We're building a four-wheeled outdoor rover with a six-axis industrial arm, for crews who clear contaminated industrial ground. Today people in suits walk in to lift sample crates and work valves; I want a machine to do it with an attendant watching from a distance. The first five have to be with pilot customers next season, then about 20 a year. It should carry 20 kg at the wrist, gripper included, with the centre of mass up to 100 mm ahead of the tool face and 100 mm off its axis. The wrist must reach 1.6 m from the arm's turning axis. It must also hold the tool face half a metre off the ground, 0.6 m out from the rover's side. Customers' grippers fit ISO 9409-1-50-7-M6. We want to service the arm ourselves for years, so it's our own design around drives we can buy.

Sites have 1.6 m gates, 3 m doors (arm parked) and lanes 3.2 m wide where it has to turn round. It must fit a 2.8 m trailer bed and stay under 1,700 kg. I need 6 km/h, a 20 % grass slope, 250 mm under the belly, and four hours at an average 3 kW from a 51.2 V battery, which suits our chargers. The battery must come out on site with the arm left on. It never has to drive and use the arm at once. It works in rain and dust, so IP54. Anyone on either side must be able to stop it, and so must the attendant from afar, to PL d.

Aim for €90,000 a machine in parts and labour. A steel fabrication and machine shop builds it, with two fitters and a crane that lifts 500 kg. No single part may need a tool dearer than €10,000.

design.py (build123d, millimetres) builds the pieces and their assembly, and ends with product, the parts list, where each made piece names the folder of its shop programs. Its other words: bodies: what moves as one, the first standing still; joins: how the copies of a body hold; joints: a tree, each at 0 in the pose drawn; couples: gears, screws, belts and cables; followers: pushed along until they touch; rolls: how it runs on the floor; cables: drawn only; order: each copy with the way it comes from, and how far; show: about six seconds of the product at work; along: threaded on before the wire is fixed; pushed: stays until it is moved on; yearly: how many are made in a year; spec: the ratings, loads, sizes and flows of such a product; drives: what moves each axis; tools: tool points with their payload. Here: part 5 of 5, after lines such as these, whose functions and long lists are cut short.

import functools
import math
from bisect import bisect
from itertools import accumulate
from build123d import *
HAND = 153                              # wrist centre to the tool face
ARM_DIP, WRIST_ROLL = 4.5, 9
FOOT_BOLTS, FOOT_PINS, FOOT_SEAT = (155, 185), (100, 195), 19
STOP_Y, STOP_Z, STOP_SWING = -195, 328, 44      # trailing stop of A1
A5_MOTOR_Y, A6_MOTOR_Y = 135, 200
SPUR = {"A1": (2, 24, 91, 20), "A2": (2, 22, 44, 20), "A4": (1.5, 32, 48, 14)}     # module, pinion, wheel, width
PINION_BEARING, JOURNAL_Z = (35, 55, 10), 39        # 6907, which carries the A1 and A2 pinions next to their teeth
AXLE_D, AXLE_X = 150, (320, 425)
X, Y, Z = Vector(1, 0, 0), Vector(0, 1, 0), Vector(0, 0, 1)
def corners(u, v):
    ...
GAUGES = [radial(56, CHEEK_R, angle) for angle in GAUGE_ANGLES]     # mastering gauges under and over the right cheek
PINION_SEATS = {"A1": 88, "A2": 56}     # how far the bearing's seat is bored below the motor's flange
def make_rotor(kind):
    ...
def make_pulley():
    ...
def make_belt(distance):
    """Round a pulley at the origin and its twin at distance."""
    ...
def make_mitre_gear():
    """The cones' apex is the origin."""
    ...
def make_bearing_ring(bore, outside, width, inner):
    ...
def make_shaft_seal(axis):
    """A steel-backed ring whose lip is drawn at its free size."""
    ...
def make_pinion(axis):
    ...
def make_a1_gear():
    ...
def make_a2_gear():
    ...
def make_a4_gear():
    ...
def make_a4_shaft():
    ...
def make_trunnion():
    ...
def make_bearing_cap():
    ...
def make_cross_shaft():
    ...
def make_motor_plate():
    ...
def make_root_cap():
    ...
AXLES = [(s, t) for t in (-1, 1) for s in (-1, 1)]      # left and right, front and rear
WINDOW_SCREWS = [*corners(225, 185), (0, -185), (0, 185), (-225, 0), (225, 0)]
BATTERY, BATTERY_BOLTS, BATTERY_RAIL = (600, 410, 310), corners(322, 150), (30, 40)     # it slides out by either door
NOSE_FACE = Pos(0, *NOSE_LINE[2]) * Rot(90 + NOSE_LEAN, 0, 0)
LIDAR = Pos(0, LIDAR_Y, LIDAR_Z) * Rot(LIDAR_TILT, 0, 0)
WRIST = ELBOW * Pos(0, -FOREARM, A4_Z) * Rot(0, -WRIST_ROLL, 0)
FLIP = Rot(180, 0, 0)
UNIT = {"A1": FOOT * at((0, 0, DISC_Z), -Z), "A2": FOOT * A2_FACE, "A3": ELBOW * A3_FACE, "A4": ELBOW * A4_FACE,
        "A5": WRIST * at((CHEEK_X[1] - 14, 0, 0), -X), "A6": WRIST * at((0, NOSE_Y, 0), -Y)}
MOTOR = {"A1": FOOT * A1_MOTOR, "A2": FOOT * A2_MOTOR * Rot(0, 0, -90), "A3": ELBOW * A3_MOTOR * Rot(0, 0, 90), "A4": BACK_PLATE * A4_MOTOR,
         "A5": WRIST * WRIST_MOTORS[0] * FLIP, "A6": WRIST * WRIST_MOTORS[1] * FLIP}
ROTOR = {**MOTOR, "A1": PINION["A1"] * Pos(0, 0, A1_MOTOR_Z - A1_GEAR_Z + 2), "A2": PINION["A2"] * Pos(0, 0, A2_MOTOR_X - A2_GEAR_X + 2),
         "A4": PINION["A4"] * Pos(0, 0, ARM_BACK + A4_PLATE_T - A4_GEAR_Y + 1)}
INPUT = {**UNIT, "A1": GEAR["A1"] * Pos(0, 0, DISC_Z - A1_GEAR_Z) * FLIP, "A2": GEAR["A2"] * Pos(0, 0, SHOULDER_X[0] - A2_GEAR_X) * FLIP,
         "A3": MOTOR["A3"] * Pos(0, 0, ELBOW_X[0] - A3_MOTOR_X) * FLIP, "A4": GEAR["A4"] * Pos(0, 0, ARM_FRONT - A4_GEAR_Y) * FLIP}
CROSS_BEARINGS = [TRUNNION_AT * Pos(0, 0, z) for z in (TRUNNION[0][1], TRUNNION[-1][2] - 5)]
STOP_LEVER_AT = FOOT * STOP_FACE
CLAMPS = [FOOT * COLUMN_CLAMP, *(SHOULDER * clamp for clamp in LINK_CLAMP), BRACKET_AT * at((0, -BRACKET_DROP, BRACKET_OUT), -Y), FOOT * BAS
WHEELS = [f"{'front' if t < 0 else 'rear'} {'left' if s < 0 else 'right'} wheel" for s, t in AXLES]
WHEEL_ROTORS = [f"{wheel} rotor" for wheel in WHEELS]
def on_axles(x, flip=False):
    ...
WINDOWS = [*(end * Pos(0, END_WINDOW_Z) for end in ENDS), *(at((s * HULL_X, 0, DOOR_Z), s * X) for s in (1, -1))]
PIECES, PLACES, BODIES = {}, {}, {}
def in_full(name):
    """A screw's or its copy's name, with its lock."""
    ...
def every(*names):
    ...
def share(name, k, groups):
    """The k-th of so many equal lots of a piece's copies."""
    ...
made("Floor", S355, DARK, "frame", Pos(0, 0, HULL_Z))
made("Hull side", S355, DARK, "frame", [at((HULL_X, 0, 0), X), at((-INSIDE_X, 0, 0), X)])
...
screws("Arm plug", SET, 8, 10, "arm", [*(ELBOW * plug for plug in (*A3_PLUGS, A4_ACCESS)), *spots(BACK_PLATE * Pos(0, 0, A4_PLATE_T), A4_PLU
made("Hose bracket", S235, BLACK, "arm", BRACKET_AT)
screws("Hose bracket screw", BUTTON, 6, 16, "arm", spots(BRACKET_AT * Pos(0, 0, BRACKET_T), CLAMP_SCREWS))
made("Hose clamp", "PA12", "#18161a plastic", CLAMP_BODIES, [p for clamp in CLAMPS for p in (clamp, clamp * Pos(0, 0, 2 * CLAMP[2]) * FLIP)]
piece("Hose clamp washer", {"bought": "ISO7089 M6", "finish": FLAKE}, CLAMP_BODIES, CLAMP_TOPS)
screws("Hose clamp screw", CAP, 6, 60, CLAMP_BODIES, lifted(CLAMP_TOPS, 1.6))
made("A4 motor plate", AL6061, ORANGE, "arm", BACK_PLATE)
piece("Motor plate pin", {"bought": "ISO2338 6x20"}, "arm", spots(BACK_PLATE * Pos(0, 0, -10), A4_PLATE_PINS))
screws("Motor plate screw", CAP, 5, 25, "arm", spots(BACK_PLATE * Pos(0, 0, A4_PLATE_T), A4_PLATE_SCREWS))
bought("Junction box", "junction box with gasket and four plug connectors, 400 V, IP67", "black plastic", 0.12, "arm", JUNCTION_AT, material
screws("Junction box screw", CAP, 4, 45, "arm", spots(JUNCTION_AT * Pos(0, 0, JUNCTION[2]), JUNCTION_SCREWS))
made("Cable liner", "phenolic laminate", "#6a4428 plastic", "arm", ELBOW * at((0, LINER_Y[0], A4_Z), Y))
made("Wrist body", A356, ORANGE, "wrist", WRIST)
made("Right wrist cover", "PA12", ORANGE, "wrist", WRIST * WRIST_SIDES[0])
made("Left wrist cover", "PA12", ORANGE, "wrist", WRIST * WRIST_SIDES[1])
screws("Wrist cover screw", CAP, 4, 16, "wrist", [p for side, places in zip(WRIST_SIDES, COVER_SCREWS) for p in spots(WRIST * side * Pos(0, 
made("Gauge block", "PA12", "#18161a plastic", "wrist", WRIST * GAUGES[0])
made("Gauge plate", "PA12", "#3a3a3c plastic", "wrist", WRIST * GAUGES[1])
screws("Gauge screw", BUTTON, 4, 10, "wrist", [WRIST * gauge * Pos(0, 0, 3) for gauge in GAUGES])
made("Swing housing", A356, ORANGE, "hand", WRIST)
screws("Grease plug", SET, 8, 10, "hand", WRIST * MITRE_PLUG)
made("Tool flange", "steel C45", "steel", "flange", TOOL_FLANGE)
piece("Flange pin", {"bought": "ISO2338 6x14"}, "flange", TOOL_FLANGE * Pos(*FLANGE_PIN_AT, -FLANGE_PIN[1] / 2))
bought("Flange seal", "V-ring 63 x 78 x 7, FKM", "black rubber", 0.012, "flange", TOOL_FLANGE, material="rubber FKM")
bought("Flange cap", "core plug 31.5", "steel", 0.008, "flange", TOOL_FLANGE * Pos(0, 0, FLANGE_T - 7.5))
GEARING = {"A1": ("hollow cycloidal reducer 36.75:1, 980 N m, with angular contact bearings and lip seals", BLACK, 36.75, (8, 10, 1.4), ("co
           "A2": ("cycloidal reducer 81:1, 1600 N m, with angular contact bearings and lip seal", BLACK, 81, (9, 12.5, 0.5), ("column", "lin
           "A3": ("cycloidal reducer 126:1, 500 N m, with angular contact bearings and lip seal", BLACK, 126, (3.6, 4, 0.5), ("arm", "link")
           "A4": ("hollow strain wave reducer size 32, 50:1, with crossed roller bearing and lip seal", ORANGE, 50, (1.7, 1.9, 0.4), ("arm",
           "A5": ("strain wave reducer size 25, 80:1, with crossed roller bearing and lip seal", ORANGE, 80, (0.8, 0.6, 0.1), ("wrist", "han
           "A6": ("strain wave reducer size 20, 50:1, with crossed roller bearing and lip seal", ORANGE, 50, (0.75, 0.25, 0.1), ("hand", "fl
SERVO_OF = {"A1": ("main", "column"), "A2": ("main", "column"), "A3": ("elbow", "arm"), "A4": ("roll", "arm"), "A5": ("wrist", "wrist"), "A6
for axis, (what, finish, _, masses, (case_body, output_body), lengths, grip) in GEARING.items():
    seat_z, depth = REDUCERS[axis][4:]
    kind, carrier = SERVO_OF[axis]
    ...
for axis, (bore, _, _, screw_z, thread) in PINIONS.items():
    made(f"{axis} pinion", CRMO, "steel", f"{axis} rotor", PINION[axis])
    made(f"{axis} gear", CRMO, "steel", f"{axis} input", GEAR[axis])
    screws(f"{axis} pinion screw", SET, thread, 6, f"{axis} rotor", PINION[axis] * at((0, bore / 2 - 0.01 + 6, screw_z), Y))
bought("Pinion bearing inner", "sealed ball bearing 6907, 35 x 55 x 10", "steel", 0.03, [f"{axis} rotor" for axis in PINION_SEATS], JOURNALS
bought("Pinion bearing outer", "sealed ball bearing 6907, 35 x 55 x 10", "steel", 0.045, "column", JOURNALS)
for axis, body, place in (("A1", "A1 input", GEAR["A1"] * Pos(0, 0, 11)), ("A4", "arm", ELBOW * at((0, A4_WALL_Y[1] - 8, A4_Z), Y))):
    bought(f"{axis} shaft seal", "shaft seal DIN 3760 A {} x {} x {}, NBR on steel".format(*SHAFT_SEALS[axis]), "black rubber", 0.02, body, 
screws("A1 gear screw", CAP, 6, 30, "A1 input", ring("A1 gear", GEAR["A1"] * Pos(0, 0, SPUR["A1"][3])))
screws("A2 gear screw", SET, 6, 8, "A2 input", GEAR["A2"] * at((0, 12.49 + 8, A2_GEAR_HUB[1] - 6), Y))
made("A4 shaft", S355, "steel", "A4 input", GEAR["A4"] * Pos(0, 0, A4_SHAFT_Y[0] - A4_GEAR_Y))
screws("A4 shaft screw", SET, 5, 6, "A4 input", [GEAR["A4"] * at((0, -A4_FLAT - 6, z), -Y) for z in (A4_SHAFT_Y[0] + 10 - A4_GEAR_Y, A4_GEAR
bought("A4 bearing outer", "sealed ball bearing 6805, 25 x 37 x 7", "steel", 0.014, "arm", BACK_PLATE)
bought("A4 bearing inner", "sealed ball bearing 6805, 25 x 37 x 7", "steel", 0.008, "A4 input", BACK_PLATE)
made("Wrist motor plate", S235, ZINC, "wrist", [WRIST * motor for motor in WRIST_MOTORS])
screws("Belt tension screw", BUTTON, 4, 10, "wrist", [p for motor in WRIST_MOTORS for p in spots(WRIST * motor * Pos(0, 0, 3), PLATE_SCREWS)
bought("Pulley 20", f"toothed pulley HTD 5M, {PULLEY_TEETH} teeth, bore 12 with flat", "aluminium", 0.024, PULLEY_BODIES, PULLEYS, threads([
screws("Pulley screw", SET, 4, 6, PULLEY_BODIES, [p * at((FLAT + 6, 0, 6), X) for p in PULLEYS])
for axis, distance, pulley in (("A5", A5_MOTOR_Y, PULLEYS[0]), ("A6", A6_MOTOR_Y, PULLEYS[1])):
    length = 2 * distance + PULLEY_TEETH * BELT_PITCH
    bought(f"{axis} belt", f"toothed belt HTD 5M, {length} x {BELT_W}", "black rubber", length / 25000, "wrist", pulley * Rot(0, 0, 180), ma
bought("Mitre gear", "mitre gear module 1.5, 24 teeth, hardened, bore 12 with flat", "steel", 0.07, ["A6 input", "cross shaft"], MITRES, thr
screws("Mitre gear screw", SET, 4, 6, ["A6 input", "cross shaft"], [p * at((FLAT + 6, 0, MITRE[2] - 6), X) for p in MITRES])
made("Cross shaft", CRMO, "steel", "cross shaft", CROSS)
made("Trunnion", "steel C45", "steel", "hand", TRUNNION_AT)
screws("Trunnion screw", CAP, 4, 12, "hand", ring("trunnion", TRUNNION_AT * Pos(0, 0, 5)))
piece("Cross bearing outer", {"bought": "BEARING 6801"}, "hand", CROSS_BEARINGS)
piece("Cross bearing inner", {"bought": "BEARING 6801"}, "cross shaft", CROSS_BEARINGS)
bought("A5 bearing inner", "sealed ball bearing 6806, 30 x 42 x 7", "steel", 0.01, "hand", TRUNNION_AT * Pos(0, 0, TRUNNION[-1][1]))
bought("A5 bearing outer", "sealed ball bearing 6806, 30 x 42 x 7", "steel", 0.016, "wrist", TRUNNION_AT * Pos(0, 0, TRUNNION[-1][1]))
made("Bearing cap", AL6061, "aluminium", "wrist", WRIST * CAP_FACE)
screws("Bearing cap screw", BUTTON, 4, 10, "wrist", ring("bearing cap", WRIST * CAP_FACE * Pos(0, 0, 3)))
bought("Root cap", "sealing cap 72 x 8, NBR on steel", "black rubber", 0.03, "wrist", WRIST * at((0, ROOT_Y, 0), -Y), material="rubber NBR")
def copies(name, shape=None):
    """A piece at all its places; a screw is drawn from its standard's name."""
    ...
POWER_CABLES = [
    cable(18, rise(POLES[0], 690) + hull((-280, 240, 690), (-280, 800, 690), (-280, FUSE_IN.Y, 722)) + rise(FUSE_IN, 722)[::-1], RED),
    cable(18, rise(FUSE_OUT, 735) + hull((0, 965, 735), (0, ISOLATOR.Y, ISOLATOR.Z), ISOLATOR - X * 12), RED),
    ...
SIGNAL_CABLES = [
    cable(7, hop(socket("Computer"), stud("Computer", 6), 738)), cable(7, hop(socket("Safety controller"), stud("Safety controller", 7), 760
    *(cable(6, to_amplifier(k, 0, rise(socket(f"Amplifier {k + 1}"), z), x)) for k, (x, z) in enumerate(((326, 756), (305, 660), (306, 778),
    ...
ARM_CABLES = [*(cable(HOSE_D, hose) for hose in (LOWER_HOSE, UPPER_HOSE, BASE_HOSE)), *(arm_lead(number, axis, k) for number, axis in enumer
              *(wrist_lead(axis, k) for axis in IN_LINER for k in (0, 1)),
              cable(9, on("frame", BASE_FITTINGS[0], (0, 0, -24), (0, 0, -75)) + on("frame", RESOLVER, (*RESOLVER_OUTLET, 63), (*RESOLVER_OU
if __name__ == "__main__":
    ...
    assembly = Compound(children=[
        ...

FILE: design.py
        *copies("A6 rotor", make_rotor("wrist")),  # A6 rotor
        *copies("A6 motor screw, thread lock"),  # A6 motor screw, thread lock
        *copies("A1 pinion", make_pinion("A1")),  # A1 pinion
        *copies("A1 gear", make_a1_gear()),  # A1 gear
        *copies("A1 pinion screw, thread lock"),  # A1 pinion screw, thread lock
        *copies("A2 pinion", make_pinion("A2")),  # A2 pinion
        *copies("A2 gear", make_a2_gear()),  # A2 gear
        *copies("A2 pinion screw, thread lock"),  # A2 pinion screw, thread lock
        *copies("A4 pinion", make_pinion("A4")),  # A4 pinion
        *copies("A4 gear", make_a4_gear()),  # A4 gear
        *copies("A4 pinion screw, thread lock"),  # A4 pinion screw, thread lock
        *copies("Pinion bearing inner", make_bearing_ring(*PINION_BEARING, True)),  # Pinion bearing inner
        *copies("Pinion bearing outer", make_bearing_ring(*PINION_BEARING, False)),  # Pinion bearing outer
        *copies("A1 shaft seal", make_shaft_seal("A1")),  # A1 shaft seal
        *copies("A4 shaft seal", make_shaft_seal("A4")),  # A4 shaft seal
        *copies("A1 gear screw, thread lock"),  # A1 gear screw, thread lock
        *copies("A2 gear screw, thread lock"),  # A2 gear screw, thread lock
        *copies("A4 shaft", make_a4_shaft()),  # A4 shaft
        *copies("A4 shaft screw, thread lock"),  # A4 shaft screw, thread lock
        *copies("A4 bearing outer", make_bearing_ring(25, 37, 7, False)),  # A4 bearing outer
        *copies("A4 bearing inner", make_bearing_ring(25, 37, 7, True)),  # A4 bearing inner
        *copies("Wrist motor plate", make_motor_plate()),  # Wrist motor plate
        *copies("Belt tension screw, thread lock"),  # Belt tension screw, thread lock
        *copies("Pulley 20", make_pulley()),  # Pulley 20
        *copies("Pulley screw, thread lock"),  # Pulley screw, thread lock
        *copies("A5 belt", make_belt(A5_MOTOR_Y)),  # A5 belt
        *copies("A6 belt", make_belt(A6_MOTOR_Y)),  # A6 belt
        *copies("Mitre gear", make_mitre_gear()),  # Mitre gear
        *copies("Mitre gear screw, thread lock"),  # Mitre gear screw, thread lock
        *copies("Cross shaft", make_cross_shaft()),  # Cross shaft
        *copies("Trunnion", make_trunnion()),  # Trunnion
        *copies("Trunnion screw, thread lock"),  # Trunnion screw, thread lock
        *copies("Cross bearing outer", make_bearing_ring(12, 21, 5, False)),  # Cross bearing outer
        *copies("Cross bearing inner", make_bearing_ring(12, 21, 5, True)),  # Cross bearing inner
        *copies("A5 bearing inner", make_bearing_ring(30, 42, 7, True)),  # A5 bearing inner
        *copies("A5 bearing outer", make_bearing_ring(30, 42, 7, False)),  # A5 bearing outer
        *copies("Bearing cap", make_bearing_cap()),  # Bearing cap
        *copies("Bearing cap screw, thread lock"),  # Bearing cap screw, thread lock
        *copies("Root cap", make_root_cap()),  # Root cap
    ])


def hinge(name, on, moves, place, limits=None, way=1, **more):
    return {"name": name, "type": "hinge", "on": on, "moves": moves, "at": list(place.position), "axis": list(Plane(place).z_dir * way), **({"range": limits} if limits else {}), **more}


# The ranges are the arm's own. On the rover the controller's workspace limits keep the wrist off the nose and the column
# The trailing stop's lever hangs by its weight, and the base's cam swings it against the column's lugs just beyond A1's range
JOINTS = [hinge("A1", "frame", "column", UNIT["A1"], [-185, 185], -1), hinge("A2", "column", "link", UNIT["A2"], [-95, 155], -1),
          hinge("A3", "link", "arm", UNIT["A3"], [-138 - 90 - ARM_DIP, 175 - 90 - ARM_DIP], -1), hinge("A4", "arm", "wrist", UNIT["A4"], [-350 - WRIST_ROLL, 350 - WRIST_ROLL]),
          hinge("A5", "wrist", "hand", UNIT["A5"], [-130, 130], -1), hinge("A6", "hand", "flange", UNIT["A6"], [-350, 350]),
          hinge("A1 stop", "column", "stop lever", STOP_LEVER_AT, [-STOP_SWING, STOP_SWING], holds_by="load"),
          *(hinge(f"{axis} rotor", SERVO_OF[axis][1], f"{axis} rotor", ROTOR[axis]) for axis in GEARING),
          *(hinge(f"{axis} input", GEARING[axis][4][0], f"{axis} input", INPUT[axis], way=-1) for axis in GEARING if axis != "A3"),
          hinge("cross shaft", "hand", "cross shaft", CROSS_BEARINGS[0]),
          *(hinge(wheel, "frame", wheel, axle, way=s) for wheel, axle, (s, _) in zip(WHEELS, on_axles(AXLE_X[1] + 60), AXLES)),
          *(hinge(rotor, "frame", rotor, axle, way=s) for rotor, axle, (s, _) in zip(WHEEL_ROTORS, on_axles(AXLE_X[0]), AXLES))]
# Swinging A5 also rolls one mitre gear on the other, which the controller takes out at the A6 motor; the couples leave that out
COUPLES = [*({"follows": f"{axis} rotor" if axis == "A3" else f"{axis} input", "drive": axis, "ratio": -GEARING[axis][2], "unit": True,
              "between": [f"{axis} reducer input-1", f"{axis} reducer output-1"]} for axis in GEARING),
           *({"follows": f"{axis} rotor", "drive": f"{axis} input", "ratio": -wheel / pinion, "between": [f"{axis} pinion-1", f"{axis} gear-1"]} for axis, (_, pinion, wheel, _) in SPUR.items()),
           {"follows": "A5 rotor", "drive": "A5 input", "between": ["Pulley 20-1", "Pulley 20-4"], "belt": "A5 belt-1"},
           {"follows": "cross shaft", "drive": "A6 input", "ratio": 1, "between": ["Mitre gear-2", "Mitre gear-1"]},
           {"follows": "A6 rotor", "drive": "cross shaft", "between": ["Pulley 20-2", "Pulley 20-3"], "belt": "A6 belt-1"},
           *({"follows": rotor, "drive": wheel, "ratio": -80, "unit": True, "between": [f"Hub sun shaft-{k + 1}", f"Wheel hub-{k + 1}"]} for k, (wheel, rotor) in enumerate(zip(WHEELS, WHEEL_ROTORS)))]
# rated and peak torque: the less of what the motor gives through its gearing and what the reducer bears
DRIVES = [*({"joint": axis, "by": [f"{axis} motor-1", f"{axis} rotor-1"], "rated": rated, "peak": peak, "speed": speed, "brake": True, **({"with": "A5"} if axis == "A6" else {})}
            for axis, rated, peak, speed in (("A1", 980, 2450, 200), ("A2", 1300, 3400, 175), ("A3", 500, 1200, 190), ("A4", 99, 280, 430), ("A5", 78, 178, 430), ("A6", 33, 73, 630))),
          *({"joint": wheel, "by": [f"Wheel motor-{k + 1}", f"Wheel motor rotor-{k + 1}"], "rated": 680, "peak": 1700, "speed": 216, "brake": True} for k, wheel in enumerate(WHEELS))]


def joined(how, one, *others):
    return [[one, other, how] for other in others]


# Welds are MIG fillets on the hull and pedestal, and TIG seams on the nose and fenders. The gaskets are self-adhesive; tube, liner and sleeve are set in epoxy.
# The pedestal's foot, axle housings, reducer cases, motor flanges, the A4 motor plate, the wrist and link covers and the connector plate go on with flange sealant, and glands and switches bring their own seals
# The reducers' output faces go on dry, with screws of class 12.9. The A1 to A4 gearcases run in oil, and the mitre gears in grease
JOINS = [*joined("weld", "Floor-1", *every("Hull side", "Hull end", "Bulkhead", "Axle web", "Battery rail")),
         *(join for side in every("Hull side") for join in joined("weld", side, *every("Hull end", "Bulkhead", "Axle web", "Crossmember", "Shelf rail", "Deck"))),
         *(join for k, doubler in enumerate(every("Axle doubler")) for join in joined("weld", doubler, f"Hull side-{2 - k % 2}", *share("Axle web", k // 2, 2))),
         *joined("weld", "Deck-1", *every("Hull end")), *([f"Bulkhead-{k}", f"Crossmember-{k}", "weld"] for k in (1, 2)),
         *joined("weld", "Pedestal foot-1", *every("Pedestal rib", "Pedestal web", "Gusset")), *joined("weld", "Pedestal top-1", *every("Pedestal rib", "Pedestal web")),
         *([f"Gusset-{k + 1}", f"Pedestal rib-{2 - k % 2}", "weld"] for k in range(4)), *joined("press", "Pedestal top-1", "Foot pin-1", "Diamond pin-1"),
         *joined("weld", "Nose-1", "Nose cheek right-1", "Nose cheek left-1"), *joined("press", "Nose-1", *every("Hatch nut", "Nose nut")),
         *(join for k, hand in ((1, "right"), (2, "left")) for join in (
             *joined("weld", f"Fender hood {hand}-1", f"Fender cap {hand}-1", f"Hood floor-{k}", f"Fender rib-{k}"),
             *joined("weld", f"Fender middle-{k}", f"Fender rib-{k}", f"Fender tail {hand}-1", f"Fender floor-{k}"),
             *joined("weld", f"Fender tail {hand}-1", f"Fender end-{k}", f"Fender floor-{k}"), *joined("press", f"Fender hood {hand}-1", *share("Lid standoff", k - 1, 2)),
             *(join for brace in share("Fender brace", k - 1, 2) for join in joined("weld", brace, f"Fender middle-{k}", f"Fender floor-{k}")),
             [f"Lid gasket-{k}", f"Fender hood {hand}-1", "glue"])),
         *joined("glue", "Deck-1", "Deck gasket-1", "Locker gasket-1"), *([gasket, wall, "glue"] for gasket, wall in zip(every("Window gasket"), every("Hull end", "Hull side"))),
         *([frame, ("Front panel-1", "Tail panel-1")[k // 2], "magnet"] for k, frame in enumerate(every("Filter frame"))),
         *joined("press", "Front shelf-1", *every("Power board spacer")), *joined("press", "Connector plate-1", *every("Resolver board spacer")),
         ["Rim seal-1", "Base-1", "press"], *joined("glue", "Cable tube-1", "Column-1", "Tube sleeve-1"), *joined("press", "Column-1", "Column grommet-1", *every("Pinion bearing outer")),

         *([inner, f"{axis} pinion-1", "press"] for inner, axis in zip(every("Pinion bearing inner"), PINION_SEATS)), ["A1 shaft seal-1", "A1 gear-1", "press"],
         *joined("press", "Link-1", *every("Slot seal")), ["Cable liner-1", "A4 motor plate-1", "glue"], *joined("press", "Arm-1", *every("Motor plate pin"), "A4 shaft seal-1"),
         ["A4 bearing outer-1", "A4 motor plate-1", "press"], *joined("press", "A4 gear-1", "A4 bearing inner-1", "A4 shaft-1"),
         *joined("press", "Trunnion-1", *every("Cross bearing outer"), "A5 bearing inner-1"), *joined("press", "Cross shaft-1", *every("Cross bearing inner")),
         ["A5 bearing outer-1", "Bearing cap-1", "press"], ["Root cap-1", "Wrist body-1", "press"], *joined("press", "Tool flange-1", "Flange pin-1", "Flange cap-1", "Flange seal-1")]


def put(what, way=None, travel=60):
    """One step. what: a copy, a group, a piece's name for all its copies, or a list; way: where it comes from, a direction or a place's z."""
    names = [copy for name in ([what] if isinstance(what, str) else what) for copy in (every(name) if in_full(name) in PLACES else [in_full(name)])]
    if way is None:
        return {"put": names}
    return {"put": names, "from": [round(v, 5) + 0.0 for v in (Plane(way).z_dir if isinstance(way, Location) else way)], "travel": travel}


def along(copy):
    name, number = copy.rsplit("-", 1)
    return Plane(PLACES[name][int(number) - 1]).z_dir


def drive_in(what, travel=70, way=1):
    """Steps for screws and nuts, each along its own axis."""
    lots = {}
    for copy in put(what)["put"]:
        lots.setdefault(tuple(round(v, 5) + 0.0 for v in along(copy) * way), []).append(copy)
    return [put(lot, direction, travel) for direction, lot in lots.items()]


def led(what, *moves):
    return {**put(what), "path": [[round(v, 3) + 0.0 for v in move] for move in moves]}


def group(name, first, *steps):
    return {"group": name, "steps": [put(first), *steps]}


def reducer(axis):
    return [f"{axis} reducer {part}-1" for part in ("case", "output", "input")]


def servo(axis):
    return [f"{axis} motor-1", f"{axis} rotor-1"]


def fender(k, hand, out):
    hood = f"Fender hood {hand}-1"
    return [group(f"{hand} fender", hood, put(share("Lid standoff", k - 1, 2), -Z, 20), put(f"Fender cap {hand}-1", -Y), put(f"Hood floor-{k}", Y, 560), put(f"Fender rib-{k}", Y),
                  put(f"Fender middle-{k}", Y), put(f"Fender tail {hand}-1", Y), put(f"Fender floor-{k}", -Z, 200), put(f"Fender end-{k}", Y),
                  put(share("Fender brace", k - 1, 2), -Z), put(f"Hood grommet-{2 * k}", -Z), put(f"Hood grommet-{2 * k - 1}", -Y, 20)),
            put(f"@{hand} fender", out, 200), *drive_in(share("Fender bolt", k - 1, 2) + share("Hood bolt", k - 1, 2), 20),
            group(f"{hand} lid", f"Fender lid-{k}", put([f"Stop button-{k}", f"Stop mushroom-{k}"], Z), put(f"Lock nut M22-{k}", -Z)),
            put(f"Lid gasket-{k}", Z), put(f"@{hand} lid", Z), put(share("Lid screw", k - 1, 2), Z)]


def close_window(k, cover):
    out, screws = WINDOWS[k], slice(k * len(WINDOW_SCREWS), (k + 1) * len(WINDOW_SCREWS))
    return [put(f"Window gasket-{k + 1}", out), put(every("Gasket spacer")[screws], out), put(cover, out, 120), put(every("Cover screw")[screws], out)]


def air_filters(first, out):
    return [put([f"Filter frame-{k}", f"Filter mat-{k}"], out) for k in (first, first + 1)]


def wheel_drive(k, out):
    return [led(f"Traction amplifier-{k + 1}", out * -160, Y * (30 * AXLES[k][1]), Z * 560), led(share("Amplifier screw", k, 4), out * -140, Y * (35 * AXLES[k][1]), Z * 560),
            led(f"Axle housing-{k + 1}", out * -170, Z * 560), put(share("Axle bolt", k, 4), out),
            put([f"{name}-{k + 1}" for name in ("Hub spindle", "Wheel hub", "Hub sun shaft")], out, 120), led(share("Hub bolt", k, 4), out * -250, Z * 560),
            led([f"Wheel motor-{k + 1}", f"Wheel motor rotor-{k + 1}"], out * -125, Z * 520), led(share("Wheel motor bolt", k, 4), out * -290, Z * 560)]


SIDEWAYS, FORWARD = Plane(WRIST).x_dir, -Plane(WRIST).y_dir
ORDER = [
    # hull
    put("Floor"), put("Battery rail", Z), put("Hull side-1", X), put("Bulkhead", Z), put("Axle web", Z), put(every("Axle doubler")[1::2], -X), put("Shelf rail", -X), put("Crossmember", Z), put("Hull end-1", -Y), put("Hull end-2", Y),
    put("Hull side-2", -X), put(every("Axle doubler")[::2], X), put("Deck", Z),
    *(step for k, (s, _) in enumerate(AXLES) for step in wheel_drive(k, s * X)),
    *(led(grommet, Y * (140 * t), X * (-80 * s), Z * 300) for grommet, (s, t) in zip(every("Bulkhead grommet"), AXLES)),
    put("Battery", X, 720), *(led(bolt, Z * 30, X * math.copysign(80, u)) for bolt, (u, _) in zip(every("Battery bolt"), BATTERY_BOLTS)),
    *close_window(2, "Battery door-1"), *close_window(3, "Battery door-2"),
    group("front electrics", "Front shelf", put("Power board spacer", -Z), put(share("Rubber mount", 0, 2), Z), put(share("Mount nut", 0, 2), -Z),
          put(["Inverter", *FRONT_UNITS, "Inertial unit", "Power board", "Earth lug-1"], Z), put([*share("Mount screw", 0, 2), "Earth screw-1", "Front unit screw", "Sensor screw", "Power board screw"], Z)),
    group("rear electrics", "Rear shelf", put(share("Rubber mount", 1, 2), Z), put(share("Mount nut", 1, 2), -Z),
          put(["Arm controller", *REAR_UNITS, "Earth lug-2"], Z), put([*share("Mount screw", 1, 2), "Earth screw-2", "Rear unit screw"], Z)),
    put("@front electrics", Z, 320), put("@rear electrics", Z, 320), put("Shelf bolt", Z, 320),
    group("pedestal", "Pedestal foot", put("Pedestal web", Z), put("Pedestal rib", Z, 130), put("Gusset", Z), put("Pedestal top", Z), put(["Foot pin", "Diamond pin"], Z)),
    put("@pedestal", Z), put("Pedestal bolt", Z), put("Earth lug-3", Z), put("Earth screw-3", Z),
    put(share("Corner plate", 0, 2), -Y), put(share("Corner plate", 1, 2), Y), *drive_in("Corner bolt"),
    group("front", "Front panel", put("Sensor gland", -Y), put("Sensor gland nut", Y), *air_filters(1, -Y)), *close_window(0, "@front"),
    group("camera", "Camera bezel", put("Depth camera", NOSE_FACE), *drive_in("Camera screw")),
    group("lidar", "Lidar bracket", put(["Lidar", "Lidar window"], LIDAR * FLIP, 90), *drive_in("Lidar screw")),
    group("nose", "Nose", *drive_in(["Hatch nut", "Nose nut"], 20), put("Nose cheek right", X, 160), put("Nose cheek left", -X, 160), put("@camera", NOSE_FACE), *drive_in("Bezel screw"),
          put("@lidar", Z), put("Bracket screw", Z), put("Hatch", NOSE_FACE), *drive_in("Hatch screw")),
    put("@nose", -Y, 120), *drive_in("Nose bolt", 30),
    group("tail", "Tail panel", put("Fan", -Y), put(["Fan screw", "Isolator", "Charging socket", "Reset button"], Y), put("Tail lock nut", -Y), *air_filters(3, Y)),
    *close_window(1, "@tail"), *drive_in("Hull grommet", 20, -1),
    put(["Deck gasket", "Locker gasket"], Z), put(every("Gasket spacer")[4 * len(WINDOW_SCREWS):], Z), put("Deck cover", Z), put(every("Cover screw")[4 * len(WINDOW_SCREWS):], Z, 20),
    group("locker", "Locker", put(["Harness gland", "Power gland", "Antenna"], Z), put(["Locker lock nut", "Power gland nut"], -Z, 150)), put("@locker", Z, 150), put("Locker screw", Z, 20),
    *fender(1, "right", X), *fender(2, "left", -X),
    *(step for k, (s, _) in enumerate(AXLES) for step in (led([f"Rim-{k + 1}", f"Tyre-{k + 1}"], X * (s * 400)), put(share("Wheel nut", k, 4), s * X, 160))),
    # arm
    group("A1 unit", reducer("A1"), put("A1 gear", Z), put("A1 gear screw", Z), put("A1 shaft seal", Z)),
    group("A2 unit", reducer("A2"), put("A2 gear", X), *drive_in("A2 gear screw", 20)),
    group("A4 shaft", "A4 shaft", put("A4 gear", -FORWARD), *drive_in("A4 shaft screw-2", 20), put(["A4 bearing inner", "A4 bearing outer"], -FORWARD)),
    *(group(f"{axis} pinion", f"{axis} pinion", put([f"Pinion bearing inner-{k}", f"Pinion bearing outer-{k}"], MOTOR[axis], 80)) for k, axis in enumerate(PINION_SEATS, 1)),
    *(group(f"{axis} drive", servo(axis), put("@" * (axis in PINION_SEATS) + f"{axis} pinion", MOTOR[axis] * FLIP), *drive_in(f"{axis} pinion screw", 20)) for axis in SPUR),
    *(group(f"{axis} drive", servo(axis), put(f"Wrist motor plate-{k}", MOTOR[axis] * FLIP), *drive_in(f"{axis} motor screw"), put(f"Pulley 20-{k}", MOTOR[axis] * FLIP),
            *drive_in(f"Pulley screw-{k}", 20)) for k, axis in ((1, "A5"), (2, "A6"))),
    group("A6 unit", reducer("A6"), put("Mitre gear-1", -FORWARD), *drive_in("Mitre gear screw-1", 20)),
    group("tool flange", "Tool flange", put("Flange pin", -FORWARD)),
    group("cross shaft", "Cross shaft", put(["Cross bearing outer-2", "Cross bearing inner-2"], SIDEWAYS)),
    group("trunnion", "Trunnion", put(["Cross bearing outer-1", "Cross bearing inner-1"], SIDEWAYS),
          put("@cross shaft", -SIDEWAYS, 80), put("Mitre gear-2", SIDEWAYS), *drive_in("Mitre gear screw-2", 20), put(["A5 bearing inner", "A5 bearing outer"], -SIDEWAYS)),
    group("connector plate", "Connector plate", put(["Resolver board spacer", "Base socket", "Power socket"], Y), put("Power socket screw", Y, 100), put(["Socket lock nut", "Power socket nut"], -Y),
          put("Resolver board", -Y), put("Resolver board screw", -Y)),
    group("hand", "Swing housing", *drive_in("Grease plug", 20)), group("base", "Base", put("Rim seal", Z)),
    group("arm", "Column", put("Cable tube", -Z, 200), *drive_in("Oil plug", 20), put("@A1 unit", -Z, 200), put("A1 case screw", -Z), put("@base", -Z, 100), put("A1 output screw", -Z, 260),
          put("Tube sleeve", -Z, 240), put("Column grommet", Z, 20),
          put("@connector plate", Y), put("Earth lug-4", Y), put(["Connector plate screw", "Earth screw-4"], Y), put("Stop lever", -Y, 120), put("Stop lever screw", -Y, 120),
          put("@A1 drive", Z, 130), put("A1 motor screw", Z, 260), put("@A2 unit", -X, 160), put("A2 case screw", -X), put("@A2 drive", X, 130), put("A2 motor screw", X, 260),
          put("Link", -X), put("A2 load ring", -X, 160), put("A2 output screw", -X, 160), *drive_in("Stop buffer", 20), put("Slot seal", Y, 30),
          put("@forearm", X, 120), put("A3 load ring", -X, 120), put("A3 output screw", -X, 120), put(["Shoulder cover", "Elbow cover"], -X, 110), put("Link cover screw", -X, 110),
          *(step for k in range(5) for step in (put(f"Hose clamp-{2 * k + 1}", CLAMPS[k], 30), put(f"Hose clamp-{2 * k + 2}", CLAMPS[k], 30),
                                                put(share("Hose clamp washer", k, 5), CLAMPS[k], 30), put(share("Hose clamp screw", k, 5), CLAMPS[k], 62)))),
    put("@arm", Z, 100), *(led(bolt, Z * 160, X * (4 * u)) for bolt, (u, _) in zip(every("Foot bolt"), corners(*FOOT_BOLTS)))]
ORDER.insert(-6, group(
    "forearm", "Arm", put(reducer("A3"), -X, 90), put("A3 case screw", -X), put(servo("A3"), X), put("A3 motor screw", X, 220),
    put("Hose bracket", -X), put("Hose bracket screw", -X), put(reducer("A4"), FORWARD, 90), put("A4 case screw", FORWARD),
    put("A4 shaft seal", -FORWARD), put("@A4 shaft", -FORWARD, 640), *drive_in("A4 shaft screw-1"),
    put("Motor plate pin", -FORWARD), put("A4 motor plate", -FORWARD), put("Motor plate screw", -FORWARD), put("@A4 drive", -FORWARD), put("A4 motor screw", -FORWARD, 180),
    put("Wrist body", FORWARD), put("A4 output screw", FORWARD, 400), put("Root cap", FORWARD, 170), put("Cable liner", -FORWARD, 720),
    *drive_in("Arm plug", 20), put("Junction box", -FORWARD), put("Junction box screw", -FORWARD), put("@hand", FORWARD, 130), put(reducer("A5"), SIDEWAYS), put("A5 case screw", SIDEWAYS), put("A5 output screw", -SIDEWAYS, 130),
    put("@trunnion", -SIDEWAYS, 80), put("Trunnion screw", -SIDEWAYS), put("Bearing cap", -SIDEWAYS), put("Bearing cap screw", -SIDEWAYS),
    put("@A6 unit", FORWARD, 110), put("A6 case screw", FORWARD), put("@tool flange", FORWARD), put("A6 output screw", FORWARD),
    put(["Flange cap", "Flange seal"], FORWARD), put("Pulley 20-4", SIDEWAYS), put("Pulley 20-3", -SIDEWAYS), *drive_in(["Pulley screw-3", "Pulley screw-4"], 30),
    put("@A5 drive", SIDEWAYS, 140), put("@A6 drive", -SIDEWAYS, 140), *drive_in("Belt tension screw"),
    {"put": ["A5 belt-1", "A6 belt-1"], "in_place": "wound"},       # endless: each slides on with its driven pulley and is tensioned by its motor plate
    put("Right wrist cover", SIDEWAYS), put("Left wrist cover", -SIDEWAYS), *drive_in("Wrist cover screw"),
    put("Gauge block", WRIST * GAUGES[0]), put("Gauge plate", WRIST * GAUGES[1]), *drive_in("Gauge screw", 30)))

product = {
    "name": "Wheeled rover with six-axis industrial robot arm",
    "yearly": 20,
    "pieces": PIECES,
    "bodies": BODIES,
    "joins": JOINS,
    "joints": JOINTS,
    "couples": COUPLES,
    "followers": [{"joint": "A1 stop", "between": ["Stop lever-1", "Base-1"], "pushed": True}],
    "drives": DRIVES,
    "tools": [{"on": "Tool flange-1", "at": list((WRIST * Pos(0, -HAND, 0)).position), "payload_kg": 20}],
    "rolls": {"along": [0, -1, 0], "wheels": [[wheel, f"Tyre-{k + 1}"] for k, wheel in enumerate(WHEELS)]},
    # 51.2 V, 400 A, 95 mm2: battery, main fuse, isolator, two contactors in series, fuse block; the busbar returns to the battery. The charging socket lies behind the main fuse and one of 80 A.
    #     Fuse block to the four traction amplifiers (100 A, 16 mm2), each with three phases of 25 mm2 to its motor and a lead to brake and encoder; and to the inverter (300 A, 70 mm2).
    #     The safety controller frees either the wheels (280 A) or the arm (255 A): the arm works only while the wheels' brakes hold.
    # 3 x 400 V, 17 A, isolated: inverter to arm controller, whose six drives and six 24 V brake outputs reach the motors by a screened cable of 36 cores (1.5 mm2 to A1, A2 and A3),
    #     the power socket and a lead to each; the wrist's leads part at the junction box. Inverter, controller and the arm's base each have an earth lead to the hull.
    #     Each resolver has a lead to the resolver board in the base, and goes on by the data socket.
    # 24 V, 20 A: converter, fed by a 20 A fuse ahead of the contactors, to the power board, and fused there to computer, safety controller, lidar, both fans, the amplifiers' logic
    #     and the arm controller's logic and resolvers, which keep count through a stop. CAN passes over the board in the same cables; the two safe-torque-off channels and the wheel brakes' supply
    #     come from the safety controller and go only to the amplifiers. The computer feeds and reads camera, inertial unit and antenna, and reads lidar, battery and arm controller.
    # Both stop buttons and the radio stop, whose sender the attendant carries, go to the safety controller. It has arm and wheels ramped down, and after 0.6 s drops both contactors' coils,
    #     the amplifiers' torque, the wheel brakes' supply and the arm controller's drives. It starts again by the reset button, and only if both contactors' mirror contacts have closed.
    # It frees wheels or arm only while the switch on the attendant's sender is held. Letting go stops them in the same way, but leaves the contactors in; holding it again starts no motion by itself.
    # The fans draw air in by the nose's cheeks and the front filters, past both shelves and the battery, and blow it out at the tail.
    "cables": POWER_CABLES + SIGNAL_CABLES + ARM_CABLES,
    "order": ORDER,
    "show": [{"move": {"roll": 900}, "seconds": 1.5}, {"move": {"A1": 70, "A2": 30, "A3": -10}, "seconds": 1.2}, {"move": {"A2": 72, "A3": -22, "A4": -9, "A5": 35}, "seconds": 1.1},
             {"move": {"A6": 180}, "seconds": 0.6}, {"move": {"A1": -60, "A2": 15, "A3": -35, "A4": 90, "A5": -100, "A6": -180}, "seconds": 1.5},
             {"move": {"A1": 0, "A2": 0, "A3": 0, "A4": 0, "A5": 0, "A6": 0}, "seconds": 1.2}],
    "spec": {"grams": 1400000, "size": [1426, 2480, 2560], "volts": 51.2, "watts": 3000, "run_hours": 4, "ip": 54, "use": "vehicle, outdoor"},
}
